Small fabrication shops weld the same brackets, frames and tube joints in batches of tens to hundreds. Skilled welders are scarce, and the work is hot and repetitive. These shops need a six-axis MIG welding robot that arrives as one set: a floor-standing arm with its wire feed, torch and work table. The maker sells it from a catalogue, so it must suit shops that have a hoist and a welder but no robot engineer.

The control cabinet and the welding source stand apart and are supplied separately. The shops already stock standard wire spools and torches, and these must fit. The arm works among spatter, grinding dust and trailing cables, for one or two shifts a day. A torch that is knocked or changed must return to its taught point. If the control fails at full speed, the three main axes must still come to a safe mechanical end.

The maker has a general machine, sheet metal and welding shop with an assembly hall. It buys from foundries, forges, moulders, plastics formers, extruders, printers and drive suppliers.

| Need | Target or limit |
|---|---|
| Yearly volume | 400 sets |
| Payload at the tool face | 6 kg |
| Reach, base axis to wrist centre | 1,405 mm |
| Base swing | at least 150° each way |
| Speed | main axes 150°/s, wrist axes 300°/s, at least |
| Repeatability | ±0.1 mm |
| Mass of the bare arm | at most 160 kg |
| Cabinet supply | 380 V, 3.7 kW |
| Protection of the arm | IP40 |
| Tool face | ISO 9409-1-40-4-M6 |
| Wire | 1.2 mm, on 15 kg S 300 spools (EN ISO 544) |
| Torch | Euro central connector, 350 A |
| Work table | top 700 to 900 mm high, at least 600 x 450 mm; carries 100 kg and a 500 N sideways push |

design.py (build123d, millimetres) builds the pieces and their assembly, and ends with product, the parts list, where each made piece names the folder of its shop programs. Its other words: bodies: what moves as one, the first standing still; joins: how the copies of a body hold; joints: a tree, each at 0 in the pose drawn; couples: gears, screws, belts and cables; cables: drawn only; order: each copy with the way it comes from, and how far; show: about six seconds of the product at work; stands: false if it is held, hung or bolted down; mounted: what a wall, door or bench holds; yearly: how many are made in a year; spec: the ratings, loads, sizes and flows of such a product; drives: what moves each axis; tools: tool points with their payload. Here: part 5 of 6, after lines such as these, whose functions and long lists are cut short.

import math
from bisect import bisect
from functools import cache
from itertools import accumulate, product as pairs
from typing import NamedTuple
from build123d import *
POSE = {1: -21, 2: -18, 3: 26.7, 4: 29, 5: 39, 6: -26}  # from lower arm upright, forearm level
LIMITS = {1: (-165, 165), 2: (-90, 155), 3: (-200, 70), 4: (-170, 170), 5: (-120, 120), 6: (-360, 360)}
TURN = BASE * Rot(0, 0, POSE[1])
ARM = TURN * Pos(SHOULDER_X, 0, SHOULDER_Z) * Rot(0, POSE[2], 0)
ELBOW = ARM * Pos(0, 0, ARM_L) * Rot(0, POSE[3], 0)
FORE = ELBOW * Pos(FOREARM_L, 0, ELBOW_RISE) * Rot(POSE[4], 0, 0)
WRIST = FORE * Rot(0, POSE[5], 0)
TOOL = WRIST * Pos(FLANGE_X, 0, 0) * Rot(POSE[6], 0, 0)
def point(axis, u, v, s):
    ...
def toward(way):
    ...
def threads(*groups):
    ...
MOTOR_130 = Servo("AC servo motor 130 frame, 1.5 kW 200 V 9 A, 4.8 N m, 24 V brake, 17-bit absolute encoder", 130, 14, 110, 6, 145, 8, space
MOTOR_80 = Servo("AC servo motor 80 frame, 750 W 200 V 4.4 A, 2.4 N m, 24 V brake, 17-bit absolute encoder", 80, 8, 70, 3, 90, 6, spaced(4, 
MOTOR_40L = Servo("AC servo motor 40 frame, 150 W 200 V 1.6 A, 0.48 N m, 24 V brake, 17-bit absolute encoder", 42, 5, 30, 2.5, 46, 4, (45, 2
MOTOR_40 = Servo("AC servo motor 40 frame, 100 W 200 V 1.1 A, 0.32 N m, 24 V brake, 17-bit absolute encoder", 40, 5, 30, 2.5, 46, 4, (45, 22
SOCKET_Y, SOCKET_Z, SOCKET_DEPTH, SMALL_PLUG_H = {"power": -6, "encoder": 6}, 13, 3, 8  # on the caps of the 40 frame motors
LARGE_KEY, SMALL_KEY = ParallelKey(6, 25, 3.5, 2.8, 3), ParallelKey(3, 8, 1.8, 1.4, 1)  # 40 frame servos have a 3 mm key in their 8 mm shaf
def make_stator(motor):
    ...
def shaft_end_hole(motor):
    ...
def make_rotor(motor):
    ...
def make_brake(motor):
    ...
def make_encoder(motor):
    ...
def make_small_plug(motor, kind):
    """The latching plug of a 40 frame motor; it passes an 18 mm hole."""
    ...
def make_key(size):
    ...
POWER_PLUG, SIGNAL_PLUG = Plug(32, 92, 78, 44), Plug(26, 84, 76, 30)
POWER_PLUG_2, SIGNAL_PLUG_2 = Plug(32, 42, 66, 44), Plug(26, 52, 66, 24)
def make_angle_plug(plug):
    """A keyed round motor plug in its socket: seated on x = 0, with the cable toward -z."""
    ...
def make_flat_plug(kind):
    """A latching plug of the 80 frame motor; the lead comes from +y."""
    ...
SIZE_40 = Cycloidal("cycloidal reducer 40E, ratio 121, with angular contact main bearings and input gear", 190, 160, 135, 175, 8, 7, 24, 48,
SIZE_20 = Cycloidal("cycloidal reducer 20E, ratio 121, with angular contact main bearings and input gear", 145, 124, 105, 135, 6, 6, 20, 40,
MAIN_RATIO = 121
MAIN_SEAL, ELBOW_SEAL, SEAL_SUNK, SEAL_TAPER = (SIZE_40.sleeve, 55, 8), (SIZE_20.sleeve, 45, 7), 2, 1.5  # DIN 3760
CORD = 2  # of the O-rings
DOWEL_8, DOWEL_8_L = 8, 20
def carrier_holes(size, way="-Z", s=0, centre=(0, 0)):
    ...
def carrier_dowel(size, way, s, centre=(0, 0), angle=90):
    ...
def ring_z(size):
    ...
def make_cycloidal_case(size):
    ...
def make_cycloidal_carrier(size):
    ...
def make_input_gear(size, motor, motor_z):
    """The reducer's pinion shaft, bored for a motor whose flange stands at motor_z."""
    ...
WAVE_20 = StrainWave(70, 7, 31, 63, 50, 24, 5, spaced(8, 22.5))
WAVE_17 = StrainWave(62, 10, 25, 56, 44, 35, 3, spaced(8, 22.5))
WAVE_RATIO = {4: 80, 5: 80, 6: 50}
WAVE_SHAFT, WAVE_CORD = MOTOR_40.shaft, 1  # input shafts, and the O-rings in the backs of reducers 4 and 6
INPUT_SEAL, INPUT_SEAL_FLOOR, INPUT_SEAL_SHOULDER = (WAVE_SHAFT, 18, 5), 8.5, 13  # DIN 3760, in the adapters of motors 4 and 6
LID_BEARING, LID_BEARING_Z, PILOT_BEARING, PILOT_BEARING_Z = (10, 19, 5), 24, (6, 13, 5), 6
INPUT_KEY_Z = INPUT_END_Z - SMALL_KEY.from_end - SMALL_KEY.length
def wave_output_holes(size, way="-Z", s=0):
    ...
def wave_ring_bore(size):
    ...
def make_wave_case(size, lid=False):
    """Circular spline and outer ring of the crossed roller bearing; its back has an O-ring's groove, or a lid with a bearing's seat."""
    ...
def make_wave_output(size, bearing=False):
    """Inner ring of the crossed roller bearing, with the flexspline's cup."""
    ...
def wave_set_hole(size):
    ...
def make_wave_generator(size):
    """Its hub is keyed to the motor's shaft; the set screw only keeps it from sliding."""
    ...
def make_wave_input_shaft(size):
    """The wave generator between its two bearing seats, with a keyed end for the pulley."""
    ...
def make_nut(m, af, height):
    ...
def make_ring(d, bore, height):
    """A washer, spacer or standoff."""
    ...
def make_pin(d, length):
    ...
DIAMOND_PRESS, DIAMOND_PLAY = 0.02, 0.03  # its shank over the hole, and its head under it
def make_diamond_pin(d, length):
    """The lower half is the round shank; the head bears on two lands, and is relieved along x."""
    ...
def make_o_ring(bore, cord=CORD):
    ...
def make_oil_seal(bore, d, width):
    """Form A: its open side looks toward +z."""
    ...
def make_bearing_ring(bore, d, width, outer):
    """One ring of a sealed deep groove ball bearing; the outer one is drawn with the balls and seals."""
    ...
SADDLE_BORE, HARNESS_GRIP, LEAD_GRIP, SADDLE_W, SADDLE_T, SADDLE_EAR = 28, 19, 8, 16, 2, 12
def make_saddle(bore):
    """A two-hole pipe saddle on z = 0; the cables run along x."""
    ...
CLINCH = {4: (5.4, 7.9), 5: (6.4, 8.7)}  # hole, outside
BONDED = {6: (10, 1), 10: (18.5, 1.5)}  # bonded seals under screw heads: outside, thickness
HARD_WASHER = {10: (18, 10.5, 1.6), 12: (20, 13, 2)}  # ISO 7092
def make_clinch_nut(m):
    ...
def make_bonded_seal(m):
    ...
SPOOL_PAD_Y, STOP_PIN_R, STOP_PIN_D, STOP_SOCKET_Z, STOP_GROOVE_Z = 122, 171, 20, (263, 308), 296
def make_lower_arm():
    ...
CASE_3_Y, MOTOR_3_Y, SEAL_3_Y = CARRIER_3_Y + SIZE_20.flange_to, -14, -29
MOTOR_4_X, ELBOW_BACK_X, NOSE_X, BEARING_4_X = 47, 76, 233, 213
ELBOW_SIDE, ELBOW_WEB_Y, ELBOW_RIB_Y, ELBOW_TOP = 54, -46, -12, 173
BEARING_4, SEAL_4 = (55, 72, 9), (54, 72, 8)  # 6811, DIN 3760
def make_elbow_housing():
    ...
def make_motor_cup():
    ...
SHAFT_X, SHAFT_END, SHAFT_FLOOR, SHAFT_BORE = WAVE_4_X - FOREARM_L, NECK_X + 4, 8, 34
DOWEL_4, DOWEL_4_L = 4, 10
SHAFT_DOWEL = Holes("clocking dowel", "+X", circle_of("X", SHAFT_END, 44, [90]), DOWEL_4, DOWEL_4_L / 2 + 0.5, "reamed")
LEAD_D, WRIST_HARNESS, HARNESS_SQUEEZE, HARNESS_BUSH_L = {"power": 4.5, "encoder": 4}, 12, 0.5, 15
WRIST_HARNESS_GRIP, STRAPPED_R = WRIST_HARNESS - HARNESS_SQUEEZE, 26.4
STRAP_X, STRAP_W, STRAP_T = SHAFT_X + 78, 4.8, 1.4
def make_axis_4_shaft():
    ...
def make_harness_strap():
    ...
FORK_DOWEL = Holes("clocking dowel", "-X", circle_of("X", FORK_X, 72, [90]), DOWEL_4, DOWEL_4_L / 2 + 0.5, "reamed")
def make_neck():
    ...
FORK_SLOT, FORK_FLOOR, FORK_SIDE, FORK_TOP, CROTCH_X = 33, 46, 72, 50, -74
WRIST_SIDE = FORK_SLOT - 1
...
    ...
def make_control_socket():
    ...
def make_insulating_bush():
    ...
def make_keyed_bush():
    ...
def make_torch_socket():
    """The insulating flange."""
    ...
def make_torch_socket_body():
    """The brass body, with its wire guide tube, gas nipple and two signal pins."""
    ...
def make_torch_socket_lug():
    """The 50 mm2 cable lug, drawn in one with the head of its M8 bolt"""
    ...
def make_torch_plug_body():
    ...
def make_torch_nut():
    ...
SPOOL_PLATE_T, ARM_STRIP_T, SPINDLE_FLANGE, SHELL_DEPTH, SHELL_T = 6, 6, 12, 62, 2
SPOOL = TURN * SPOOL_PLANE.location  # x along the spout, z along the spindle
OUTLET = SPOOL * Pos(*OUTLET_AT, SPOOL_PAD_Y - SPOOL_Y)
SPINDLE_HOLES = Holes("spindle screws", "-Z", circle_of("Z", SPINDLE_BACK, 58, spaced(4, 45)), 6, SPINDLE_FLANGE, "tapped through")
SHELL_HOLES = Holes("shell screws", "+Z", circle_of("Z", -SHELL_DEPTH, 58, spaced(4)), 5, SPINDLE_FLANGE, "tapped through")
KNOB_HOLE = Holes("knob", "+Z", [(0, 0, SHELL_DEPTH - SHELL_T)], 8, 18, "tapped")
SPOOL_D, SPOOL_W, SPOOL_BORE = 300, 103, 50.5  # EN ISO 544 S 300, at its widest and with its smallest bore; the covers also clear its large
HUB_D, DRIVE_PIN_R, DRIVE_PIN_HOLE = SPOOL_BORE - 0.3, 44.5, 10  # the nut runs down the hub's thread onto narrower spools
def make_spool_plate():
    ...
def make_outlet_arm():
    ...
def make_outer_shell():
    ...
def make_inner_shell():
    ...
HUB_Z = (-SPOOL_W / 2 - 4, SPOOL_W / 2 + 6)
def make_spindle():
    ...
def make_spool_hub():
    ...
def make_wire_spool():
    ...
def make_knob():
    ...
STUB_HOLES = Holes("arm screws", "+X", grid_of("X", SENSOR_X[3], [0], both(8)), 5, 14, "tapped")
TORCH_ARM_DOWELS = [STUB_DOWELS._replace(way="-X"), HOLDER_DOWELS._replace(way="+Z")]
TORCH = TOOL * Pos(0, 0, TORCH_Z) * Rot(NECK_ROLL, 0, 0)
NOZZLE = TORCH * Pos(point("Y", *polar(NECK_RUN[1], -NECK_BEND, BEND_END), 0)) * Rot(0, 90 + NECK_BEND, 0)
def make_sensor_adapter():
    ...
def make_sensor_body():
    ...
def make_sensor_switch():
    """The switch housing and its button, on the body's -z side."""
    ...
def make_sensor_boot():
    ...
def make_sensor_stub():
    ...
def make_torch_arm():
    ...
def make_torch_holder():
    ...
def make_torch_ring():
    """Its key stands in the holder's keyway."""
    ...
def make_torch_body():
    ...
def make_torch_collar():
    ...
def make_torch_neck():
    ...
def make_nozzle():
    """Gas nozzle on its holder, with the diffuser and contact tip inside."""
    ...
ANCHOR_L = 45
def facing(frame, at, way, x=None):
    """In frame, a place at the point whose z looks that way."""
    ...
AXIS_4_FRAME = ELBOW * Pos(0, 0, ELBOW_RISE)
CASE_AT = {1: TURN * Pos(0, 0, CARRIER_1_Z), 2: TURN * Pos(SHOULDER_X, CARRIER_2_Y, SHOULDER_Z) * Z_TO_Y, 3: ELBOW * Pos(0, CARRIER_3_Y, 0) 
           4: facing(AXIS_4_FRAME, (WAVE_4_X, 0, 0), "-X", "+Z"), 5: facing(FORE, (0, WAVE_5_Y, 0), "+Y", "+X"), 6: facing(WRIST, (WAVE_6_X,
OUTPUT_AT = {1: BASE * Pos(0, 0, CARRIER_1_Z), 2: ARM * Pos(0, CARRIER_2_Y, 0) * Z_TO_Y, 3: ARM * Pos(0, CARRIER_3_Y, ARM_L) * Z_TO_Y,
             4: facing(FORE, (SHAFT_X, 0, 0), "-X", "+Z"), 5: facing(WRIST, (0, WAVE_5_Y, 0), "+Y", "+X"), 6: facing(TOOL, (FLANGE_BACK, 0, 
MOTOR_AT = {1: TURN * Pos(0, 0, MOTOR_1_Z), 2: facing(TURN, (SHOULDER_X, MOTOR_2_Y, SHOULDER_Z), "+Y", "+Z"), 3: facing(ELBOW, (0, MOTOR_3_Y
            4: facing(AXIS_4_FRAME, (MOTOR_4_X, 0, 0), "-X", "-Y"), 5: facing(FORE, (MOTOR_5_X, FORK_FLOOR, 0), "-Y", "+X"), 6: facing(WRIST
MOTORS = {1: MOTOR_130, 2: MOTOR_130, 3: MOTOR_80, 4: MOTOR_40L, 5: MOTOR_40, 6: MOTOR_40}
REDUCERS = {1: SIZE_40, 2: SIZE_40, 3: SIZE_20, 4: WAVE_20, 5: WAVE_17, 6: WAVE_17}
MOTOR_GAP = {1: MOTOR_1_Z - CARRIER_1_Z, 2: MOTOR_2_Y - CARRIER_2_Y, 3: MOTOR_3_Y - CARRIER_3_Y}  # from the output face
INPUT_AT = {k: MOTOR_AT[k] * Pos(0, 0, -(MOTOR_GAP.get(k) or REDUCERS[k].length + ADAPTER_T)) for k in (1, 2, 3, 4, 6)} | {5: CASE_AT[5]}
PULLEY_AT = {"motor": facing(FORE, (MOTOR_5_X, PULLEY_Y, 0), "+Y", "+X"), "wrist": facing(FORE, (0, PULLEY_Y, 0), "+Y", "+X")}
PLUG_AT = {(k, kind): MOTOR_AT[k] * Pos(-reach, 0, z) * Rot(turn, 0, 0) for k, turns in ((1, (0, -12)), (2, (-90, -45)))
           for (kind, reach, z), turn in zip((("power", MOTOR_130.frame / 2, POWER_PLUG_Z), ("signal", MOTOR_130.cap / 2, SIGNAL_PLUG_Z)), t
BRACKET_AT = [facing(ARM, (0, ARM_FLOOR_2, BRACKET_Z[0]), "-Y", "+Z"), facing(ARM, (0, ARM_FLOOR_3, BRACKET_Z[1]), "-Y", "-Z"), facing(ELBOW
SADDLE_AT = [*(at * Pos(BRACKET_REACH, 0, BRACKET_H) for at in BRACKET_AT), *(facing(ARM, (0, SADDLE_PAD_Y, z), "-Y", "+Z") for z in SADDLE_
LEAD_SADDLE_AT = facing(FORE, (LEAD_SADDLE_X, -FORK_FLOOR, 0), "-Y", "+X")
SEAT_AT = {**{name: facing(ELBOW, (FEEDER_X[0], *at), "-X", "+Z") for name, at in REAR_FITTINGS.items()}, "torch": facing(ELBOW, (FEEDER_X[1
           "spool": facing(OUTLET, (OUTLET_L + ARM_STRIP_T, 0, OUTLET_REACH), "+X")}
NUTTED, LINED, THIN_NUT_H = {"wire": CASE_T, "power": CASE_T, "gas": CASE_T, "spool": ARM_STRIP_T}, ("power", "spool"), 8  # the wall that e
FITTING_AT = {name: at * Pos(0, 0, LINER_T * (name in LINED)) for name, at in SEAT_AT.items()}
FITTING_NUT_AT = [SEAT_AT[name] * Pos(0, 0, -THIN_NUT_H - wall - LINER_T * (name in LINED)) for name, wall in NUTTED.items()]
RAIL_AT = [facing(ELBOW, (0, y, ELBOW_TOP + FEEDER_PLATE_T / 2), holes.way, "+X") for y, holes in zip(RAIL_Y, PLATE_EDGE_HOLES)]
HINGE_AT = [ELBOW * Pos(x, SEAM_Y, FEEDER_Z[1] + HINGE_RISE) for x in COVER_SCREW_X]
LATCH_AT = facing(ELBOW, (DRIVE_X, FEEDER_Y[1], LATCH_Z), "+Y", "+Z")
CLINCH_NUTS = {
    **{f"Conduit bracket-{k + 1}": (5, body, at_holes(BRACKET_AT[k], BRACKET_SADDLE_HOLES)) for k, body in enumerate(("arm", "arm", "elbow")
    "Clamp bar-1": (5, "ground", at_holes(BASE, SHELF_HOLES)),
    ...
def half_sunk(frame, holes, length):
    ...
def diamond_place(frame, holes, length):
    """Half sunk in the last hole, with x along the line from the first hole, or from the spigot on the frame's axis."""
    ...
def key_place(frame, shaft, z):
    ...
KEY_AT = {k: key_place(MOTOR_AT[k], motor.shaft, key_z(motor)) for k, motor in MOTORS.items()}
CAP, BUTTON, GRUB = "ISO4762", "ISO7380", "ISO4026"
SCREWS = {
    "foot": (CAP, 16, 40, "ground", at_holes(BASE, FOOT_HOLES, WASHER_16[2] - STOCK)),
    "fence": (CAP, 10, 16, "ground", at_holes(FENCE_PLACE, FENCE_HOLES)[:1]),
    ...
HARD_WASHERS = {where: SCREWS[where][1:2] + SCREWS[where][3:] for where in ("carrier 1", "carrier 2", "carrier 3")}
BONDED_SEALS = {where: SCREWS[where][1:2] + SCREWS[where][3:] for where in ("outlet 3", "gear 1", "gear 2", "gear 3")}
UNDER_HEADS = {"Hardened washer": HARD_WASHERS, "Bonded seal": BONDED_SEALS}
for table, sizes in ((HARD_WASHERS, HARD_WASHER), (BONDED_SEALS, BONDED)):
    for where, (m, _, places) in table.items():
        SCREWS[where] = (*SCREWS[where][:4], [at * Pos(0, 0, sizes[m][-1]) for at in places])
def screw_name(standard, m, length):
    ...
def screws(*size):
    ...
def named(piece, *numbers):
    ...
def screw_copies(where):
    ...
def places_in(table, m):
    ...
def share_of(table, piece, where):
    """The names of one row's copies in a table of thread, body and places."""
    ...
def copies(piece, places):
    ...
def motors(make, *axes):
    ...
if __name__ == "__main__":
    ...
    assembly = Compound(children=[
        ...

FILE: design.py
        PLUG_AT[1, "power"] * make_angle_plug(POWER_PLUG),  # Power plug 1-1
        PLUG_AT[1, "signal"] * make_angle_plug(SIGNAL_PLUG),  # Encoder plug 1-1
        PLUG_AT[2, "power"] * make_angle_plug(POWER_PLUG_2),  # Power plug 2-1
        PLUG_AT[2, "signal"] * make_angle_plug(SIGNAL_PLUG_2),  # Encoder plug 2-1
        *copies(make_key(LARGE_KEY), [KEY_AT[k] for k in (1, 2, 3)]),  # Key
        *copies(make_key(SMALL_KEY), [*(KEY_AT[k] for k in (4, 5, 6)), key_place(INPUT_AT[5], WAVE_SHAFT, INPUT_KEY_Z)]),  # Small key
        *copies(make_diamond_pin(DOWEL_8, DOWEL_8_L), [diamond_place(OUTPUT_AT[k], carrier_dowel(REDUCERS[k], "-Z", 0, angle=-90), DOWEL_8_L) for k in (1, 2, 3)]),  # Carrier dowel
        ARM * make_lower_arm(),  # Lower arm-1
        *copies(make_conduit_bracket(), BRACKET_AT),  # Conduit bracket
        *copies(make_clinch_nut(4), places_in(CLINCH_NUTS, 4)),  # Clinch nut M4
        *copies(make_clinch_nut(5), places_in(CLINCH_NUTS, 5)),  # Clinch nut M5
        *copies(make_bonded_seal(6), places_in(BONDED_SEALS, 6)),  # Bonded seal M6
        *copies(make_bonded_seal(10), places_in(BONDED_SEALS, 10)),  # Bonded seal M10
        *copies(make_ring(*HARD_WASHER[10]), places_in(HARD_WASHERS, 10)),  # Hardened washer M10
        *copies(make_ring(*HARD_WASHER[12]), places_in(HARD_WASHERS, 12)),  # Hardened washer M12
        *copies(make_saddle(SADDLE_BORE), SADDLE_AT),  # Saddle
        ELBOW * make_elbow_housing(),  # Elbow housing-1
        CASE_AT[3] * make_cycloidal_case(SIZE_20),  # Elbow reducer case-1
        OUTPUT_AT[3] * make_cycloidal_carrier(SIZE_20),  # Elbow reducer carrier-1
        CASE_AT[3] * Pos(0, 0, ring_z(SIZE_20)) * make_o_ring(SIZE_20.body - 3),  # Elbow case O-ring-1
        OUTPUT_AT[3] * Pos(0, 0, 0.75) * make_o_ring(SIZE_20.face_ring),  # Elbow carrier O-ring-1
        INPUT_AT[3] * make_input_gear(SIZE_20, MOTOR_80, MOTOR_GAP[3]),  # Input gear 3-1
        facing(ELBOW, (0, SEAL_3_Y + ELBOW_SEAL[2], 0), "-Y") * make_oil_seal(*ELBOW_SEAL),  # Elbow input seal-1
        *motors(make_stator, 3),  # Elbow motor stator
        *motors(make_rotor, 3),  # Elbow motor rotor
        *motors(make_brake, 3),  # Elbow motor brake
        *motors(make_encoder, 3),  # Elbow motor encoder
        MOTOR_AT[3] * make_flat_plug("power"),  # Elbow motor plug-1
        MOTOR_AT[3] * make_flat_plug("brake"),  # Elbow brake plug-1
        MOTOR_AT[3] * make_flat_plug("encoder"),  # Elbow encoder plug-1
        ELBOW * Pos(0, ELBOW_SIDE + 2, 0) * make_elbow_cover(),  # Elbow cover-1
        facing(ELBOW, point("Y", *GROMMET_AT, ELBOW_SIDE + 2), "+Y") * make_grommet(),  # Grommet-1
        AXIS_4_FRAME * make_motor_cup(),  # Motor cup-1
        *motors(make_stator, 4),  # Roll motor stator
        *motors(make_rotor, 4),  # Roll motor rotor
        *motors(make_brake, 4),  # Roll motor brake
        *motors(make_encoder, 4),  # Roll motor encoder
        MOTOR_AT[4] * make_small_plug(MOTORS[4], "power"),  # Roll power plug-1
        MOTOR_AT[4] * make_small_plug(MOTORS[4], "encoder"),  # Roll encoder plug-1
        *copies(make_oil_seal(*INPUT_SEAL), [facing(MOTOR_AT[k], (0, 0, INPUT_SEAL[2] - INPUT_SEAL_FLOOR), "-Z") for k in (4, 6)]),  # Small input seal
        CASE_AT[4] * Pos(0, 0, WAVE_20.length - 0.375 * WAVE_CORD) * make_o_ring(wave_ring_bore(WAVE_20), WAVE_CORD),  # Reducer 4 O-ring-1
        CASE_AT[6] * Pos(0, 0, WAVE_17.length - 0.375 * WAVE_CORD) * make_o_ring(wave_ring_bore(WAVE_17), WAVE_CORD),  # Reducer 6 O-ring-1
        CASE_AT[4] * make_wave_case(WAVE_20),  # Reducer 4 circular spline-1
        OUTPUT_AT[4] * make_wave_output(WAVE_20),  # Reducer 4 flexspline-1
        INPUT_AT[4] * make_wave_generator(WAVE_20),  # Reducer 4 wave generator-1
        FORE * make_axis_4_shaft(),  # Axis 4 shaft-1
        facing(FORE, (SHAFT_END, 0, 0), "-X") * make_ring(SHAFT_BORE + 0.4, WRIST_HARNESS_GRIP, HARNESS_BUSH_L),  # Harness bush-1
        FORE * make_harness_strap(),  # Harness strap-1
        facing(AXIS_4_FRAME, (BEARING_4_X, 0, 0), "+X") * make_bearing_ring(*BEARING_4, True),  # Neck bearing outer ring-1
        facing(AXIS_4_FRAME, (BEARING_4_X, 0, 0), "+X") * make_bearing_ring(*BEARING_4, False),  # Neck bearing inner ring-1
        facing(AXIS_4_FRAME, (NOSE_X - 1, 0, 0), "-X") * make_oil_seal(*SEAL_4),  # Neck seal-1
        FORE * make_neck(),  # Neck-1
        *copies(make_diamond_pin(DOWEL_4, DOWEL_4_L), [diamond_place(FORE, holes, DOWEL_4_L) for holes in (SHAFT_DOWEL, FORK_DOWEL)]),  # Neck dowel
        FORE * make_fork(),  # Fork-1
        *copies(make_side_gasket(), [FORE * Pos(0, y, 0) for y in (-FORK_SIDE - GASKET_T, FORK_SIDE)]),  # Side gasket
        *copies(make_side_cover(), [FORE * Pos(0, y, 0) for y in (-FORK_SIDE - GASKET_GAP - SIDE_COVER_T, FORK_SIDE + GASKET_GAP)]),  # Side cover
        FORE * Pos(0, 0, FORK_TOP) * make_top_cover(),  # Top cover-1
        FORE * Pos(0, FORK_FLOOR, 0) * make_motor_plate(),  # Motor plate-1
        *motors(make_stator, 5, 6),  # Wrist motor stator
        *motors(make_rotor, 5, 6),  # Wrist motor rotor
        *motors(make_brake, 5, 6),  # Wrist motor brake
        *motors(make_encoder, 5, 6),  # Wrist motor encoder
        *copies(make_small_plug(MOTOR_40, "power"), [MOTOR_AT[5], MOTOR_AT[6]]),  # Wrist power plug
        *copies(make_small_plug(MOTOR_40, "encoder"), [MOTOR_AT[5], MOTOR_AT[6]]),  # Wrist encoder plug
        LEAD_SADDLE_AT * make_saddle(LEAD_GRIP),  # Lead saddle-1
        PULLEY_AT["motor"] * make_pulley(MOTOR_PULLEY),  # Motor pulley-1
        PULLEY_AT["wrist"] * make_pulley(WRIST_PULLEY),  # Wrist pulley-1
        FORE * Pos(0, PULLEY_Y + (PULLEY_W - BELT_W) / 2, 0) * make_belt(),  # Belt-1
        CASE_AT[5] * make_wave_case(WAVE_17, lid=True),  # Reducer 5 circular spline-1
        OUTPUT_AT[5] * make_wave_output(WAVE_17, bearing=True),  # Reducer 5 flexspline-1
        INPUT_AT[5] * make_wave_input_shaft(WAVE_17),  # Reducer 5 wave generator-1
        INPUT_AT[5] * Pos(0, 0, LID_BEARING_Z) * make_bearing_ring(*LID_BEARING, True),  # Input bearing outer ring-1
        INPUT_AT[5] * Pos(0, 0, LID_BEARING_Z) * make_bearing_ring(*LID_BEARING, False),  # Input bearing inner ring-1
        INPUT_AT[5] * Pos(0, 0, PILOT_BEARING_Z) * make_bearing_ring(*PILOT_BEARING, True),  # Pilot bearing outer ring-1
        INPUT_AT[5] * Pos(0, 0, PILOT_BEARING_Z) * make_bearing_ring(*PILOT_BEARING, False),  # Pilot bearing inner ring-1
        facing(FORE, (0, SEAL_5_Y, 0), "+Y") * make_oil_seal(*SEAL_5),  # Wrist seal-1
        FORE * make_journal(),  # Journal-1
        facing(FORE, (0, -WRIST_SIDE, 0), "+Y") * make_bearing_ring(*BEARING_5, True),  # Wrist bearing outer ring-1
        facing(FORE, (0, -WRIST_SIDE, 0), "+Y") * make_bearing_ring(*BEARING_5, False),  # Wrist bearing inner ring-1
        WRIST * make_wrist_housing(),  # Wrist housing-1
        WRIST * Pos(0, 0, WRIST_TOP) * make_wrist_cap(),  # Wrist cap-1
        WRIST * make_lead_guide(),  # Lead guide-1
        facing(WRIST, (0, LEAD_BUSH_Y[1], 0), "-Y", "+X") * make_lead_bush(),  # Lead bush-1
        WRIST * make_motor_ring(),  # Motor ring-1
        CASE_AT[6] * make_wave_case(WAVE_17),  # Reducer 6 circular spline-1
        OUTPUT_AT[6] * make_wave_output(WAVE_17),  # Reducer 6 flexspline-1
        INPUT_AT[6] * make_wave_generator(WAVE_17),  # Reducer 6 wave generator-1
        facing(WRIST, (WRIST_END - 1.5, 0, 0), "-X") * make_oil_seal(*SEAL_6),  # Flange seal-1
        TOOL * make_tool_flange(),  # Tool flange-1
        diamond_place(TOOL, FLANGE_DOWEL, DOWEL_6_L) * make_diamond_pin(DOWEL_6, DOWEL_6_L),  # Tool dowel-1
        TOOL * make_sensor_adapter(),  # Sensor adapter-1
        TOOL * make_sensor_body(),  # Sensor body-1
        TOOL * Rot(-20, 0, 0) * make_sensor_switch(),  # Sensor switch-1
        TOOL * make_sensor_boot(),  # Sensor boot-1
        TOOL * make_sensor_stub(),  # Sensor stub-1
        TOOL * make_torch_arm(),  # Torch arm-1
        *copies(make_pin(DOWEL_4, DOWEL_4_L), [half_sunk(TOOL, holes, DOWEL_4_L) for holes in TORCH_ARM_DOWELS]),  # Torch dowel
        *copies(make_diamond_pin(DOWEL_4, DOWEL_4_L), [diamond_place(TOOL, holes, DOWEL_4_L) for holes in TORCH_ARM_DOWELS]),  # Torch diamond pin
        TOOL * make_torch_holder(),  # Torch holder-1
        TOOL * make_torch_ring(),  # Torch ring-1
        TORCH * make_torch_body(),  # Torch body-1
        TORCH * make_torch_collar(),  # Torch collar-1
        TORCH * make_torch_neck(),  # Torch neck-1
        NOZZLE * make_nozzle(),  # Nozzle-1
        ELBOW * Pos(0, 0, ELBOW_TOP) * make_feeder_plate(),  # Feeder plate-1
        *copies(make_tie_rail(), RAIL_AT),  # Tie rail
        *copies(make_insulator(), [ELBOW * Pos(at) * Pos(0, 0, -FOOT_H) for at in FEEDER_FOOT_HOLES.at]),  # Insulator
        ELBOW * make_feeder_chassis(),  # Feeder chassis-1
        ELBOW * make_feeder_wall(),  # Feeder wall-1
        ELBOW * make_feeder_cover(),  # Feeder cover-1
        ELBOW * make_feeder_lid(),  # Feeder lid-1
        *copies(make_hinge_leaf(False), HINGE_AT),  # Fixed hinge leaf
        *copies(make_hinge_leaf(True), HINGE_AT),  # Moving hinge leaf
        LATCH_AT * make_latch_housing(),  # Latch housing-1
        LATCH_AT * Pos(0, 0, -COVER_T - LATCH_NUT_H) * make_nut(LATCH_M, 19, LATCH_NUT_H),  # Latch nut-1
        LATCH_AT * make_latch_wing(),  # Latch wing-1
        LATCH_AT * make_latch_cam(),  # Latch cam-1
        ELBOW * make_feed_plate(),  # Feed plate-1
        ELBOW * make_feed_motor(),  # Feed motor-1
        ELBOW * make_gas_valve(),  # Gas valve-1
        FITTING_AT["wire"] * make_fitting(*FITTINGS["wire"], bore=4),  # Wire inlet-1
        FITTING_AT["control"] * make_control_socket(),  # Control socket-1
        FITTING_AT["power"] * make_fitting(*FITTINGS["power"], af=STUD_AF),  # Current socket-1
        FITTING_AT["gas"] * make_fitting(*FITTINGS["gas"], af=22, bore=5),  # Gas inlet-1
        SEAT_AT["power"] * make_keyed_bush(),  # Keyed bush-1
        SEAT_AT["spool"] * make_insulating_bush(),  # Insulating bush-1
        *copies(make_ring(LINER_D, FITTING_M + 0.2, LINER_T), [SEAT_AT[name] * Pos(0, 0, -NUTTED[name] - LINER_T) for name in LINED]),  # Insulating washer
        FITTING_AT["torch"] * make_torch_socket(),  # Torch socket-1
        FITTING_AT["torch"] * make_torch_socket_body(),  # Torch socket body-1
        FITTING_AT["torch"] * make_torch_socket_lug(),  # Torch socket lug-1
        FITTING_AT["torch"] * make_torch_plug_body(),  # Torch plug body-1
        FITTING_AT["torch"] * make_torch_nut(),  # Torch plug-1
        FITTING_AT["spool"] * make_fitting(*FITTINGS["spool"], af=22, bore=4),  # Wire outlet-1
        *copies(make_nut(FITTING_M, 24, THIN_NUT_H), FITTING_NUT_AT),  # Fitting nut
        TURN * Pos(0, SPOOL_PAD_Y, 0) * make_spool_plate(),  # Spool plate-1
        OUTLET * make_outlet_arm(),  # Outlet arm-1
        SPOOL * make_spindle(),  # Spindle-1
        SPOOL * make_spool_hub(),  # Spool hub-1
        SPOOL * make_wire_spool(),  # Wire spool-1
        SPOOL * Pos(0, 0, SPOOL_W / 2) * make_ring(76, HUB_D, HUB_Z[1] - SPOOL_W / 2),  # Spool nut-1
        SPOOL * make_inner_shell(),  # Inner spool cover-1
        SPOOL * make_outer_shell(),  # Outer spool cover-1
        SPOOL * Pos(0, 0, SHELL_DEPTH) * make_knob(),  # Knob-1
        *screws(BUTTON, 3, 6),  # Button screw M3x6
        *screws(BUTTON, 3, 8),  # Button screw M3x8
        *screws(BUTTON, 3, 10),  # Button screw M3x10
        *screws(BUTTON, 4, 6),  # Button screw M4x6
        *screws(BUTTON, 4, 8),  # Button screw M4x8
        *screws(BUTTON, 4, 12),  # Button screw M4x12
        *screws(BUTTON, 5, 8),  # Button screw M5x8
        *screws(BUTTON, 5, 10),  # Button screw M5x10
        *screws(CAP, 3, 12),  # Screw M3x12
        *screws(CAP, 3, 25),  # Screw M3x25
        *screws(CAP, 3, 35),  # Screw M3x35
        *screws(CAP, 4, 8),  # Screw M4x8
        *screws(CAP, 4, 10),  # Screw M4x10
        *screws(CAP, 4, 12),  # Screw M4x12
        *screws(CAP, 4, 20),  # Screw M4x20
        *screws(CAP, 4, 35),  # Screw M4x35
        *screws(CAP, 5, 8),  # Screw M5x8
        *screws(CAP, 5, 10),  # Screw M5x10
        *screws(CAP, 5, 12),  # Screw M5x12
        *screws(CAP, 5, 16),  # Screw M5x16
        *screws(CAP, 5, 20),  # Screw M5x20
        *screws(CAP, 5, 25),  # Screw M5x25
        *screws(CAP, 5, 30),  # Screw M5x30
        *screws(CAP, 5, 35),  # Screw M5x35
        *screws(CAP, 6, 14),  # Screw M6x14
        *screws(CAP, 6, 16),  # Screw M6x16
        *screws(CAP, 6, 20),  # Screw M6x20
        *screws(CAP, 6, 30),  # Screw M6x30
        *screws(CAP, 6, 35),  # Screw M6x35
        *screws(CAP, 6, 40),  # Screw M6x40
        *screws(CAP, 8, 16),  # Screw M8x16
        *screws(CAP, 8, 20),  # Screw M8x20
        *screws(CAP, 8, 30),  # Screw M8x30
        *screws(CAP, 8, 40),  # Screw M8x40
        *screws(CAP, 8, 55),  # Screw M8x55
        *screws(CAP, 10, 12),  # Screw M10x12
        *screws(CAP, 10, 16),  # Screw M10x16
        *screws(CAP, 10, 50),  # Screw M10x50
        *screws(CAP, 12, 40),  # Screw M12x40
        *screws(CAP, 12, 55),  # Screw M12x55
        *screws(CAP, 16, 40),  # Screw M16x40
        *screws(GRUB, 3, 4),  # Set screw M3x4
        *screws(GRUB, 3, 6),  # Set screw M3x6
        *screws(GRUB, 6, 8),  # Set screw M6x8
        *screws(GRUB, 6, 16),  # Set screw M6x16
        *screws(GRUB, 10, 10),  # Set screw M10x10
    ])


# ---------------------------------------------------------------- Product
ORANGE, BLACK, RED, BLUE, GREY = "#e4915e paint", "#2b2b2d paint", "#e8502e paint", "#1685cc paint", "#74767a paint"
# The A356 castings are solution treated and aged to T6 before they are machined.
S235, DC01, A356, AL6061, AL5052, C45 = "mild steel S235", "steel DC01", "aluminium A356", "aluminium 6061-T6", "aluminium 5052-H32", "steel C45"
MADE = {
    "Foot plate": (S235, GREY), "Column face": (S235, GREY), "Column back": (S235, GREY), "Column side": (S235, GREY), "Top plate": (S235, GREY),
    "Table pad": (S235, "#4a4b4d paint"), "Table leg": (S235, BLUE), "Long rail": (S235, BLUE), "Cross rail": (S235, BLUE), "Brace": (S235, BLUE),
    "Fence": (S235, GREY), "Table top": (S235, "blackened steel"),  # oiled mill scale
    "Stop bush": (C45, ORANGE), "Stop pin": (C45, "blackened steel"), "Stop buffer": ("rubber NBR", "#e4915e plastic"), "Elbow buffer": ("rubber NBR", "black rubber"),
    "Clamp bar": (DC01, "zinc steel"), "Harness grommet": ("rubber NBR", "black rubber"), "Grommet keeper": (DC01, "zinc steel"),
    "Base": ("cast iron", BLACK), "Stop block": (C45, "blackened steel"), "Stop sleeve": ("rubber NBR", "black rubber"), "Connector box": (DC01, BLACK), "Connector panel": (DC01, BLACK), "Battery board": ("FR4", "green plastic"),
    "Turntable": ("ductile iron", ORANGE), "Cable hood": (DC01, ORANGE), "Lower arm": ("ductile iron", ORANGE), "Conduit bracket": (DC01, "zinc steel"),
    "Elbow housing": (A356, ORANGE), "Elbow cover": (AL5052, ORANGE), "Motor cup": (AL6061, ORANGE), "Axis 4 shaft": (C45, "blackened steel"), "Neck": (A356, ORANGE),
    "Fork": (A356, ORANGE), "Side gasket": ("foam", "black rubber"), "Side cover": (AL5052, ORANGE), "Top cover": (AL5052, ORANGE), "Motor plate": (S235, "zinc steel"),
    "Journal": (C45, "blackened steel"), "Wrist housing": (A356, ORANGE), "Wrist cap": (AL5052, ORANGE), "Motor ring": (AL6061, "aluminium"), "Tool flange": (C45, "steel"),
    "Lead guide": ("PA12", "white plastic"), "Lead bush": ("rubber NBR", "black rubber"),
    "Sensor adapter": (AL6061, "aluminium"), "Torch arm": (AL6061, "aluminium"), "Torch holder": (AL6061, "aluminium"), "Torch ring": (AL6061, "aluminium"),
    "Feeder plate": (AL6061, BLACK), "Tie rail": (AL5052, BLACK), "Feeder chassis": (DC01, "#3c3d40 paint"), "Feeder wall": (DC01, "#3c3d40 paint"), "Feeder cover": (DC01, "#3c3d40 paint"), "Feeder lid": (DC01, RED),
    "Spool plate": (S235, BLACK), "Outlet arm": ("structural steel S355", BLACK), "Inner spool cover": ("ABS", "black plastic"), "Outer spool cover": ("ABS", "black plastic"),
}


def bought(name, finish, material, grams=None, tapped=()):
    return {"bought": name, "finish": finish, "material": material, **({"grams": grams} if grams else {}), **({"threads": list(tapped)} if tapped else {})}


def male(d, pitch, z0, z1):
    return [{"male": True, "d": d, "pitch": pitch, "from": [0, 0, z0], "to": [0, 0, z1]}]


def female(*size):
    return [{**male(*size)[0], "male": False}]


def lock_nut(m, pitch, height):
    return bought(f"plastic lock nut M{m} x {pitch}", "black plastic", "PA6-GF30", None, female(m, pitch, height, 0))


def motor_pieces(name, motor, finish=BLACK, cap=BLACK):
    looks = zip(("stator", "rotor", "brake", "encoder"), (finish, "steel", finish, cap), ("aluminium", "steel", "steel", "aluminium"), motor.grams)
    return {f"{name} motor {part}": bought(motor.name, look, material, grams, threads(shaft_end_hole(motor)) if part == "rotor" and motor.shaft > 10 else ()) for part, look, material, grams in looks}


def cycloidal_pieces(name, size):
    return {f"{name} reducer case": bought(size.name, ORANGE, "steel", size.grams[0]), f"{name} reducer carrier": bought(size.name, "steel", "steel", size.grams[1], threads(carrier_holes(size))),
            f"{name} case O-ring": {"bought": f"ORING {size.body - 3}x{CORD}"}, f"{name} carrier O-ring": {"bought": f"ORING {size.face_ring}x{CORD}"}}


def wave_pieces(k, size, grams):
    name, unit = f"strain wave reducer size {size}, ratio {WAVE_RATIO[k]}, with sealed crossed roller bearing" + ", closed, with keyed input shaft in two sealed ball bearings" * (k == 5), REDUCERS[k]
    return {f"Reducer {k} circular spline": bought(name, "steel", "steel", grams[0]), f"Reducer {k} flexspline": bought(name, "steel", "steel", grams[1], threads(wave_output_holes(unit))),
            f"Reducer {k} wave generator": bought(name, "steel", "steel", grams[2], () if k == 5 else threads(wave_set_hole(unit)))}


def seal(bore, d, width, kind="DIN 3760 A"):
    return bought(f"radial shaft seal {kind} {bore} x {d} x {width}", "black rubber", "rubber NBR")


def diamond_pin(d, length):
    return bought(f"hardened diamond locating pin {d} x {length}, shank p6, head {d - DIAMOND_PLAY:g}", "steel", "steel")


def fitting(name, finish="brass", material="brass"):
    return bought(name + ", bulkhead M16 x 1.5", finish, material, tapped=male(FITTING_M, 1.5, 0, -FITTING_SHANK))


CONNECTOR = "heavy-duty connector size 10 B, 42 poles 10 A, sockets in the bulkhead housing, with coding pin, levers, hood and M25 gland"
POWER_CONNECTOR = "heavy-duty modular connector size 10 B, 6 poles 40 A and 25 poles 10 A and earth, pins in the bulkhead housing, with coding pin, levers, hood and M25 gland"
EURO = "Euro central adaptor 500 A, M33 x 2, keyed in a four-hole insulating flange, with current lug, gas nipple, wire guide, two signal pins and torch plug"
CELL_HOLDER = "panel-mount holder for one AA cell, M22 x 1, with screw cap and two-pole lead"
FEED_DRIVE = "four-roll wire feed drive on an insulating plate, with worm gearmotor 24 V 80 W, 1 to 18 m/min"
HINGE = f"friction hinge {HINGE_L} x {2 * HINGE_W}, 0.8 N m, with stop at {LID_OPENS} degrees"
LATCH = f"quarter-turn cam latch M{LATCH_M} x 1 with wing knob and detent"
SENSOR = "torch collision sensor with spring seat and 24 V switch"
TORCH_NAME = "robot MIG torch 350 A, air-cooled, 35 degree neck"

HUB = "spool spindle with friction brake hub and nut, for S 300 spools with 50.5 to 53 mm bore"
BOUGHT = {
    **motor_pieces("Main", MOTOR_130), **motor_pieces("Elbow", MOTOR_80, cap="#b9bcc0 paint"), **motor_pieces("Roll", MOTOR_40L, "aluminium"), **motor_pieces("Wrist", MOTOR_40, "aluminium"),
    **cycloidal_pieces("Main", SIZE_40), **cycloidal_pieces("Elbow", SIZE_20), **wave_pieces(4, 20, (360, 230, 70)), **wave_pieces(5, 17, (200, 160, 70)), **wave_pieces(6, 17, (180, 160, 60)),
    **{f"Input gear {k}": bought(REDUCERS[k].name, "steel", "steel") for k in (1, 2, 3)},
    **{f"{kind} plug {k}": bought(MOTOR_130.name, BLACK, "aluminium", grams) for kind, grams in (("Power", 160), ("Encoder", 110)) for k in (1, 2)},
    **{f"Elbow {kind} plug": bought(MOTOR_80.name, "black plastic", "PA6", grams) for kind, grams in (("motor", 15), ("brake", 12), ("encoder", 8))},
    **{f"{name} {kind} plug": bought(motor.name, "black plastic", "PA6", 3) for name, motor in (("Roll", MOTOR_40L), ("Wrist", MOTOR_40)) for kind in SOCKET_Y},
    **{name: bought(f"parallel key DIN 6885 A {key.w} x {key.w} x {key.length}", "steel", "steel") for name, key in (("Key", LARGE_KEY), ("Small key", SMALL_KEY))},
    **{f"{name} pulley": bought(f"flanged timing pulley HTD {teeth}-3M-{BELT_W}, bore {WAVE_SHAFT} H7 with keyway", "aluminium", "aluminium", None, threads(pulley_set_hole(teeth))) for name, teeth in (("Motor", MOTOR_PULLEY), ("Wrist", WRIST_PULLEY))},
    **{f"Reducer {k} O-ring": {"bought": f"ORING {wave_ring_bore(REDUCERS[k])}x{WAVE_CORD}"} for k in (4, 6)}, "Small input seal": seal(*INPUT_SEAL), "Wrist seal": seal(*SEAL_5, "slim series"),
    "Main input seal": seal(*MAIN_SEAL), "Elbow input seal": seal(*ELBOW_SEAL), "Neck seal": seal(*SEAL_4), "Flange seal": seal(*SEAL_6, "slim series"),
    **{f"{name} bearing {ring} ring": bought(f"deep groove ball bearing {size}-2RS", "steel", "steel", grams) for name, size, masses in (("Neck", 6811, (55, 28)), ("Wrist", 6807, (19, 10))) for ring, grams in zip(("outer", "inner"), masses)},
    "Belt": bought(f"toothed belt HTD {BELT_TEETH * BELT_PITCH}-3M-{BELT_W}", "black rubber", "rubber CR"),
    "Foot dowel": {"bought": f"ISO2338 {DOWEL_8}x{DOWEL_8_L}"}, "Torch dowel": {"bought": f"ISO2338 {DOWEL_4}x{DOWEL_4_L}"}, "Tool dowel": diamond_pin(DOWEL_6, DOWEL_6_L),
    **{name: diamond_pin(DOWEL_8, DOWEL_8_L) for name in ("Carrier dowel", "Foot diamond pin")}, **{name: diamond_pin(DOWEL_4, DOWEL_4_L) for name in ("Neck dowel", "Torch diamond pin")},
    **{f"Hardened washer M{m}": bought(f"hardened washer {bore} x {d} x {t}, 45 HRC", ORANGE, "steel") for m, (d, bore, t) in HARD_WASHER.items()},
    "Anchor": bought("wedge anchor M12 x 120", "zinc steel", "steel", None, male(12, 1.75, ANCHOR_L - 8, 5)),
    "Floor screw": bought("concrete screw 12 x 80, hexagon head", "zinc steel", "steel"), "Washer M12": {"bought": "ISO7089 M12"}, "Nut M12": {"bought": "ISO4032 M12"}, "Washer M16": {"bought": "ISO7089 M16"}, "Fitting nut": {"bought": "ISO4035 M16x1.5"}, "Nut M10": {"bought": "ISO4032 M10"},
    **{f"Clinch nut M{m}": {"bought": f"CLINCH M{m}"} for m in CLINCH}, **{f"Bonded seal M{m}": bought(f"self-centring bonded seal M{m}, {d} x {t}, steel with NBR lip", ORANGE if m > 6 else "zinc steel", "steel") for m, (d, t) in BONDED.items()},
    "Earth lock washer": bought("serrated lock washer DIN 6798 A 5.3", "zinc steel", "steel"), "Earth lug": bought("crimp ring terminal DIN 46234 5-2.5", "nickel", "copper"),
    **{f"{name} saddle": bought(f"two-hole cable clamp saddle {bore} mm, zinc plated", "zinc steel", "steel") for name, bore in (("Harness", HARNESS_GRIP), ("Lead", LEAD_GRIP))},
    "Standoff": bought(f"hexagon spacer M3 x {SPACER_L}, tapped through", "nickel", "brass", None, threads(STANDOFF_THREAD)), "Corner sealant": bought("polyurethane seam sealant, one bead", "black rubber", "rubber"),
    "Cell holder": bought(CELL_HOLDER, "black plastic", "PA6", 14, male(HOLDER_M, 1, 0, -HOLDER_THREAD) + female(CELL_CAP_M, 1, CELL_CAP_Z[1], CELL_CAP_Z[0] - 2)),
    "Cell holder cap": bought(CELL_HOLDER, "black plastic", "PA6", 4, male(CELL_CAP_M, 1, *CELL_CAP_Z[::-1])), "Holder nut": lock_nut(HOLDER_M, 1, HOLDER_NUT_H),
    "Encoder cell": bought("primary cell ER14505, AA, 3.6 V 2.4 Ah", "#5b4a9e plastic", "steel", 18),
    "Power connector housing": bought(POWER_CONNECTOR, "#8f959b paint", "aluminium", 210), "Power connector hood": bought(POWER_CONNECTOR, "#9ba1a7 paint", "aluminium", 230), "Power connector gland": bought(POWER_CONNECTOR, "chrome", "brass", 60),
    "Connector housing": bought(CONNECTOR, "#8f959b paint", "aluminium", 190), "Connector hood": bought(CONNECTOR, "#9ba1a7 paint", "aluminium", 210), "Connector gland": bought(CONNECTOR, "chrome", "brass", 60),
    "Saddle": bought(f"two-hole pipe saddle {SADDLE_BORE} mm, zinc plated", "zinc steel", "steel"), "Grommet": bought(f"split strain relief grommet {WRIST_HARNESS} x {GROMMET_HOLE}", "black rubber", "rubber NBR"),
    "Harness strap": {**bought(f"cable tie {STRAP_W} x 200", "black plastic", "PA6"), "flexible": True},
    "Harness bush": bought(f"split rubber cable bush {WRIST_HARNESS} x {SHAFT_BORE} x {HARNESS_BUSH_L}", "black rubber", "rubber NBR"), "Sensor switch": bought(SENSOR, "black plastic", "PA6", 10),
    "Sensor body": bought(SENSOR, RED, "aluminium", 330), "Sensor boot": bought(SENSOR, "black plastic", "PA6", 60), "Sensor stub": bought(SENSOR, "steel", "steel", 60, threads(STUB_HOLES)),
    "Torch body": bought(TORCH_NAME, "black plastic", "PA6-GF30", 420), "Torch collar": bought(TORCH_NAME, "#e8502e plastic", "PA6", 30), "Torch neck": bought(TORCH_NAME, "#1f1f21 paint", "copper", 260),
    "Nozzle": bought(TORCH_NAME, "nickel", "copper", 150), "Torch plug": bought(EURO, "#e8502e plastic", "PA6", 60), "Torch plug body": bought(EURO, "black plastic", "PA6-GF30", None, female(EURO_NOSE[0], 2, EURO_FLANGE, EURO_NOSE[1])),
    "Torch socket": bought(EURO, "black plastic", "PA6-GF30"), "Torch socket body": bought(EURO, "brass", "brass", None, male(EURO_NOSE[0], 2, EURO_NOSE[1], EURO_FLANGE)),
    "Torch socket lug": bought(EURO, "nickel", "copper"), "Keyed bush": bought(f"insulating bush for M{FITTING_M} with square neck and hexagon seat", "black plastic", "PBT-GF30"),
    **{f"Insulating {kind}": bought(f"insulating {kind} for M{FITTING_M}, {LINER_D} x {LINER_T}", f"{colour} plastic", "PBT-GF30") for kind, colour in (("bush", "black"), ("washer", "white"))},
    **{f"{kind} hinge leaf": bought(HINGE, BLACK, "zinc") for kind in ("Fixed", "Moving")},
    "Latch housing": bought(LATCH, BLACK, "zinc", None, male(LATCH_M, 1, 0, 0.1 - LATCH_L)), "Latch wing": bought(LATCH, BLACK, "zinc", None, threads(LATCH_THREAD)),
    "Latch nut": bought(f"thin nut M{LATCH_M} x 1 of the latch", "zinc steel", "steel", None, female(LATCH_M, 1, LATCH_NUT_H, 0)), "Latch cam": bought("cranked cam of the latch, 31 long", "zinc steel", "steel"),
    "Insulator": bought("insulating standoff M5 x 20", "black plastic", "PA6-GF30", 14, threads(*FOOT_THREADS)),
    "Feed plate": bought(FEED_DRIVE, "black plastic", "PA6-GF30", 910), "Feed motor": bought(FEED_DRIVE, "zinc steel", "steel", 1500, threads(DRIVE_HOLES)),
    "Gas valve": bought("solenoid gas valve 24 V 5 W", "brass", "brass", 160, threads(VALVE_HOLES)),
    "Wire inlet": fitting("wire conduit quick coupling", "black plastic", "PA6-GF30"), "Control socket": bought("7-pole control socket with square flange, and plug", BLACK, "aluminium"),
    "Current socket": fitting("welding current feed-through 350 A, solid stud with screwed cable coupling and 50 mm2 crimp end"), "Gas inlet": fitting("gas hose coupling"), "Wire outlet": fitting("wire conduit fitting with insulating liner"),
    "Spindle": bought(HUB, "zinc steel", "steel", 800, threads(SPINDLE_HOLES, SHELL_HOLES, KNOB_HOLE)), "Spool hub": bought(HUB, "black plastic", "PA6", 190), "Spool nut": bought(HUB, "black plastic", "PA6", 20),
    "Wire spool": bought("spool S 300 with 15 kg of 1.2 mm welding wire", "copper", "steel", 15700),
    "Work tube": {**bought("rectangular hollow section 80 x 60 x 3, 615 long", "#7d7d80 paint", "steel"), "prop": True},
    "Knob": bought("star knob with stud M8 x 16", "black plastic", "PA6", 30, male(8, 1.25, 0, -16)),
    **{screw_name(*row[:3]): {"bought": f"{row[0]} M{row[1]}x{row[2]}"} for row in SCREWS.values()},
}
BOUGHT |= {f"{name} bearing {ring} ring": bought(BOUGHT["Reducer 5 flexspline"]["bought"], "steel", "steel") for name, ring in pairs(("Input", "Pilot"), ("outer", "inner"))}
for where in ("case 2", "carrier 2", "carrier 3", "outlet 3", "case 3", "stop 3", "fork", "side cover 0", "top cover", "wrist cap"):
    BOUGHT[screw_name(*SCREWS[where][:3])]["finish"] = ORANGE
BOUGHT[screw_name(*SCREWS["feeder side"][:3])]["finish"] = "zinc steel"


FOUR = range(1, 5)
FOOT_PINS = ["Foot dowel-1", "Foot diamond pin-1"]
STUB_PINS, HOLDER_PINS = ([f"Torch dowel-{k}", f"Torch diamond pin-{k}"] for k in (1, 2))


def motor_copies(k, parts=("stator", "brake", "encoder")):
    name, number = {1: ("Main", 1), 2: ("Main", 2), 3: ("Elbow", 1), 4: ("Roll", 1), 5: ("Wrist", 1), 6: ("Wrist", 2)}[k]
    plugs = [f"Power plug {k}-1", f"Encoder plug {k}-1"] if k < 3 else [f"Elbow {kind} plug-1" for kind in ("motor", "brake", "encoder")] if k == 3 else []
    return [f"{name} motor {part}-{number}" for part in parts] + plugs * ("stator" in parts)


def small_plugs(k):
    name, number = {4: ("Roll", 1), 5: ("Wrist", 1), 6: ("Wrist", 2)}[k]
    return [f"{name} {kind} plug-{number}" for kind in SOCKET_Y]


def rotor(k):
    return motor_copies(k, ["rotor"])[0]


def firsts(*pieces):
    return [f"{piece}-1" for piece in pieces]


BODIES = {
    "ground": [],
    "turntable": [*firsts("Turntable", "Cable hood", "Harness grommet", "Grommet keeper", "Stop pin", "Stop sleeve", "Spool plate", "Outlet arm", "Spindle", "Inner spool cover", "Outer spool cover", "Knob", "Wire outlet"), *motor_copies(1), *motor_copies(2),
                  "Fitting nut-4", "Insulating bush-1", "Insulating washer-2",
                  *(copy for piece in ("Main reducer case", "Main case O-ring", "Main input seal", "Stop buffer") for copy in named(piece, 1, 2))],
    "arm": ["Lower arm-1", "Elbow buffer-1", "Main reducer carrier-2", "Main carrier O-ring-2", "Elbow reducer carrier-1", "Elbow carrier O-ring-1", *named("Carrier dowel", 2, 3), *named("Conduit bracket", 1, 2), *named("Saddle", 1, 2, 4, 5)],
    "elbow": [*firsts("Elbow housing", "Elbow reducer case", "Elbow case O-ring", "Elbow input seal", "Elbow cover", "Grommet", "Motor cup", "Reducer 4 circular spline", "Neck bearing outer ring", "Neck seal",
                      "Feeder plate", "Feeder chassis", "Feeder wall", "Feeder cover", "Feed plate", "Feed motor", "Gas valve", "Wire inlet", "Control socket", "Current socket", "Gas inlet", "Torch socket", "Torch plug",
                      "Torch socket body", "Torch socket lug", "Torch plug body", "Keyed bush", "Insulating washer", "Small input seal", "Reducer 4 O-ring", "Stop bush"),
              "Conduit bracket-3", "Saddle-3", *motor_copies(3), *motor_copies(4), *named("Insulator", *FOUR), *named("Fitting nut", 1, 2, 3), *small_plugs(4), *named("Fixed hinge leaf", 1, 2), *named("Tie rail", 1, 2)],
    "forearm": [*firsts("Reducer 4 flexspline", "Axis 4 shaft", "Neck bearing inner ring", "Neck", "Fork", "Top cover", "Motor plate", "Belt", "Reducer 5 circular spline", "Journal", "Wrist bearing inner ring",
                        "Harness bush", "Harness strap", "Lead saddle", "Wrist seal", "Input bearing outer ring"),
                *named("Neck dowel", 1, 2), *named("Side gasket", 1, 2), *named("Side cover", 1, 2), *motor_copies(5), *small_plugs(5)],
    "wrist": [*firsts("Wrist housing", "Wrist cap", "Lead guide", "Lead bush", "Reducer 5 flexspline", "Wrist bearing outer ring", "Motor ring", "Reducer 6 circular spline", "Flange seal", "Reducer 6 O-ring", "Pilot bearing outer ring"),
              "Small input seal-2", *motor_copies(6), *small_plugs(6)],
    "tool": firsts("Reducer 6 flexspline", "Tool flange", "Tool dowel", "Sensor adapter", "Sensor body", "Sensor switch", "Sensor boot", "Sensor stub", "Torch arm", "Torch holder", "Torch ring", "Torch body", "Torch collar", "Torch neck", "Nozzle") + STUB_PINS + HOLDER_PINS,
    **{f"rotor {k}": [rotor(k), f"Key-{k}", f"Input gear {k}-1"] for k in (1, 2, 3)},
    **{f"rotor {k}": [rotor(k), f"Small key-{k - 3}", f"Reducer {k} wave generator-1"] for k in (4, 6)},
    "rotor 5": [rotor(5), "Small key-2", "Motor pulley-1"],
    "input 5": ["Reducer 5 wave generator-1", "Input bearing inner ring-1", "Pilot bearing inner ring-1", "Small key-4", "Wrist pulley-1"],
    "spool": firsts("Spool hub", "Wire spool", "Spool nut"),
    "lid": firsts("Feeder lid", "Latch housing", "Latch nut") + named("Moving hinge leaf", 1, 2),
    "latch": firsts("Latch wing", "Latch cam"),
}
for where, row in SCREWS.items():
    BODIES[row[3]] += screw_copies(where)
for piece, table in (("Clinch nut", CLINCH_NUTS), *UNDER_HEADS.items()):
    for where, (_, body, _) in table.items():
        BODIES[body] += share_of(table, piece, where)


def spot(frame, *at):
    return [round(v, 3) for v in (frame * Pos(*at)).position]


def heading(frame, way):
    way = toward(way) if isinstance(way, str) else Vector(way).normalized()
    return [round(v, 6) for v in (frame * Pos(way)).position - frame.position]


def hinge(name, on, moves, frame, way, **more):
    return {"name": name, "type": "hinge", "on": on, "moves": moves, "at": spot(frame, 0, 0, 0), "axis": heading(frame, way), **more}


LINKS = ("ground", "turntable", "arm", "elbow", "forearm", "wrist", "tool")
AXES = {1: (TURN, "+Z"), 2: (ARM, "+Y"), 3: (ELBOW, "+Y"), 4: (FORE, "+X"), 5: (WRIST, "+Y"), 6: (TOOL, "+X")}
MOTOR_ON = {1: "turntable", 2: "turntable", 3: "elbow", 4: "elbow", 5: "forearm", 6: "wrist"}
# The ranges are those of the bare arm. With feeder and torch on, the controller also keeps the links apart: with the lower arm
# leaning back, the feeder reaches motor 1 before axis 3 is at its end, and the torch cable limits axis 6
JOINTS = [
    *(hinge(f"axis {k}", LINKS[k - 1], LINKS[k], *AXES[k], range=[end - POSE[k] for end in LIMITS[k]]) for k in AXES),
    *(hinge(f"rotor {k}", MOTOR_ON[k], f"rotor {k}", MOTOR_AT[k], "+Z" if k < 4 else "-Z") for k in AXES),
    hinge("input 5", "forearm", "input 5", CASE_AT[5], "+Z"),
    hinge("spool", "turntable", "spool", SPOOL, "+Z", holds_by=["Spool hub-1", "Spindle-1"]),
    hinge("feeder lid", "elbow", "lid", HINGE_AT[0], "+X", range=[0, LID_OPENS], after={"lid latch": 90}, holds_by=firsts("Moving hinge leaf", "Fixed hinge leaf")),
    hinge("lid latch", "lid", "latch", LATCH_AT, "+Z", range=[0, 90], holds_by=firsts("Latch wing", "Latch housing")),
]
COUPLES = [
    *({"follows": f"rotor {k}", "drive": f"axis {k}", "ratio": sign * MAIN_RATIO, "between": [f"Input gear {k}-1", carrier], "unit": True}
      for k, sign, carrier in ((1, -1, "Main reducer carrier-1"), (2, 1, "Main reducer carrier-2"), (3, -1, "Elbow reducer carrier-1"))),
    *({"follows": follows, "drive": f"axis {k}", "ratio": -WAVE_RATIO[k], "between": [f"Reducer {k} wave generator-1", f"Reducer {k} flexspline-1"], "unit": True} for k, follows in ((4, "rotor 4"), (5, "input 5"), (6, "rotor 6"))),
    {"follows": "rotor 5", "drive": "input 5", "between": ["Motor pulley-1", "Wrist pulley-1"], "belt": "Belt-1"},
]
# Rated and peak torque at the joint, N m: the lesser of the reducer's rating and motor x ratio x 0.75; degrees a second.
RATINGS = {1: (412, 1029, 175), 2: (412, 1029, 175), 3: (167, 412, 185), 4: (24, 51, 330), 5: (15, 29, 360), 6: (11, 23, 600)}
DRIVES = [{"joint": f"axis {k}", "by": [motor_copies(k)[0], rotor(k)], "rated": rated, "peak": peak, "speed": speed, "brake": True} for k, (rated, peak, speed) in RATINGS.items()]

COLUMN_WALLS = firsts("Column face", "Column back") + named("Column side", 1, 2)
JOINS = [
    # MIG fillet welds
    *([wall, plate, "weld"] for wall in COLUMN_WALLS for plate in firsts("Foot plate", "Top plate")), *([a, b, "weld"] for a, b in pairs(COLUMN_WALLS[:2], COLUMN_WALLS[2:])),
    *([f"Table leg-{k}", other, "weld"] for k in FOUR for other in (f"Table pad-{k}", f"Long rail-{2 - k % 2}", f"Brace-{(k + 1) // 2}")),
    *([rail, other, "weld"] for rail in named("Long rail", 1, 2) for other in (*named("Cross rail", 1, 2), "Table top-1")), ["Fence-1", "Table top-1", "weld"], ["Work tube-1", "Table top-1", "rests"],
    *([copy, "Connector box-1", "glue"] for copy in named("Corner sealant", *FOUR)), *([nut, sheet, "press"] for sheet in CLINCH_NUTS for nut in share_of(CLINCH_NUTS, "Clinch nut", sheet)),
    ["Stop sleeve-1", "Stop pin-1", "press"], ["Harness grommet-1", "Turntable-1", "press"], ["Harness bush-1", "Axis 4 shaft-1", "press"],
    ["Grommet-1", "Elbow cover-1", "press"], ["Lead bush-1", "Lead guide-1", "press"], ["Harness strap-1", "Axis 4 shaft-1", "tie"],
    # Clinch parts, oil seals and m6 dowels bring their own oversize, and are drawn at the nominal size
    *([copy, "Turntable-1", "press"] for copy in named("Main input seal", 1, 2)), *([copy, "Elbow housing-1", "press"] for copy in firsts("Elbow input seal", "Neck seal")),
    ["Neck bearing inner ring-1", "Axis 4 shaft-1", "press"], ["Wrist bearing inner ring-1", "Journal-1", "press"], ["Flange seal-1", "Wrist housing-1", "press"], ["Wrist seal-1", "Fork-1", "press"],
    ["Small input seal-1", "Motor cup-1", "press"], ["Small input seal-2", "Motor ring-1", "press"],
    *([copy, "Top plate-1", "press"] for copy in FOOT_PINS), *([copy, "Torch arm-1", "press"] for copy in STUB_PINS + HOLDER_PINS),
    *([dowel, piece, "press"] for dowel, piece in (("Carrier dowel-1", "Main reducer carrier-1"), ("Carrier dowel-2", "Main reducer carrier-2"), ("Carrier dowel-3", "Elbow reducer carrier-1"),
                                                   ("Neck dowel-1", "Axis 4 shaft-1"), ("Neck dowel-2", "Fork-1"), ("Tool dowel-1", "Tool flange-1"))),
    ["Torch body-1", "Torch holder-1", "clamp"], ["Torch body-1", "Torch ring-1", "clamp"],
]


def put(names, frame=None, way="+Z", travel=60, **more):
    names = [names] if isinstance(names, str) else names
    return {"put": names, **({"from": heading(frame, way), "travel": travel} if frame is not None else {}), **more}


def drive_in(*places, travel=0):
    """Each group of screws along its axis, after its washers or bonded seals if it has any."""
    fitted = lambda where: [share_of(table, piece, where) for piece, table in UNDER_HEADS.items() if where in table]
    return [put(names, SCREWS[where][4][0], "+Z", travel or SCREWS[where][2] + 2) for where in places for names in (*fitted(where), screw_copies(where))]


def clinched(sheet):
    """A sheet, and its nuts pressed in one by one."""
    return [put(sheet), *(put(nut, at, "+Z", 12) for nut, at in zip(share_of(CLINCH_NUTS, "Clinch nut", sheet), CLINCH_NUTS[sheet][2]))]


def from_sides(names, lift, frame, *ways):
    """Pieces that are brought in sideways, each share from its way, and then lowered."""
    share = len(names) // len(ways)
    return [put(names[k * share:][:share], path=[[0, 0, lift], [150 * v for v in heading(frame, way)]]) for k, way in enumerate(ways)]


def legs(frame, *moves):
    """A path from (way, length) rows."""
    return [[length * v for v in heading(frame, way)] for way, length in moves]


def built(name, steps_, *way, **more):
    """A group that is built on the bench, then put in its place."""
    return [{"group": name, "steps": steps_}, put("@" + name, *way, **more)]


def cycloidal_steps(k, name, number):
    case, carrier = f"{name} reducer case-{number}", f"{name} reducer carrier-{number}"
    steps_ = [put([case, carrier]), put(f"{name} case O-ring-{number}", CASE_AT[k], "+Z", 20), put(f"{name} carrier O-ring-{number}", CASE_AT[k], "-Z", 10), put(f"Carrier dowel-{k}", CASE_AT[k], "-Z", 15)]
    return [*built(f"reducer {k}", steps_, CASE_AT[k], "-Z", 90), *drive_in(f"case {k}")]


def main_motor_steps(k):
    steps_ = [put([*motor_copies(k), rotor(k)]), put(f"Key-{k}", MOTOR_AT[k], "+X", 10), put(f"Input gear {k}-1", MOTOR_AT[k], "-Z", 60), *drive_in(f"gear {k}", travel=110)]
    return [*built(f"motor {k}", steps_, MOTOR_AT[k], "+Z", MOTOR_GAP[k] + 10), *drive_in(f"motor {k}")]


def wave_steps(k, mount):
    """Motor, its mount with the shaft seal, key and wave generator of axis 4 or 6, in line."""
    sealed = built(f"mount {k}", [put(mount), put(f"Small input seal-{k // 2 - 1}", MOTOR_AT[k], "+Z", 15)], MOTOR_AT[k], "-Z", 40)
    return [put([*motor_copies(k), rotor(k)]), *sealed, *drive_in(f"motor {k}", travel=MOTORS[k].length + 10), put(f"Small key-{k - 3}", path=legs(MOTOR_AT[k], ("+X", 5), ("-Z", 30))),
            put(f"Reducer {k} wave generator-1", MOTOR_AT[k], "-Z", 40), *drive_in(f"wave {k}")]


def pulley_steps(name, key):
    return [put(f"Small key-{key}", FORE, "+X", 10), put(f"{name} pulley-1", FORE, "+Y", 20), *drive_in(f"{name.lower()} pulley", travel=20)]


def saddle_steps(k):
    bracket = []
    if k <= len(BRACKET_AT):
        bracket = [*built(f"bracket {k}", clinched(f"Conduit bracket-{k}"), BRACKET_AT[k - 1], "+Z", 50), *drive_in(f"bracket {k}")]
    return [*bracket, put(f"Saddle-{k}", SADDLE_AT[k - 1], "+Z", 40), *drive_in(f"saddle {k}")]
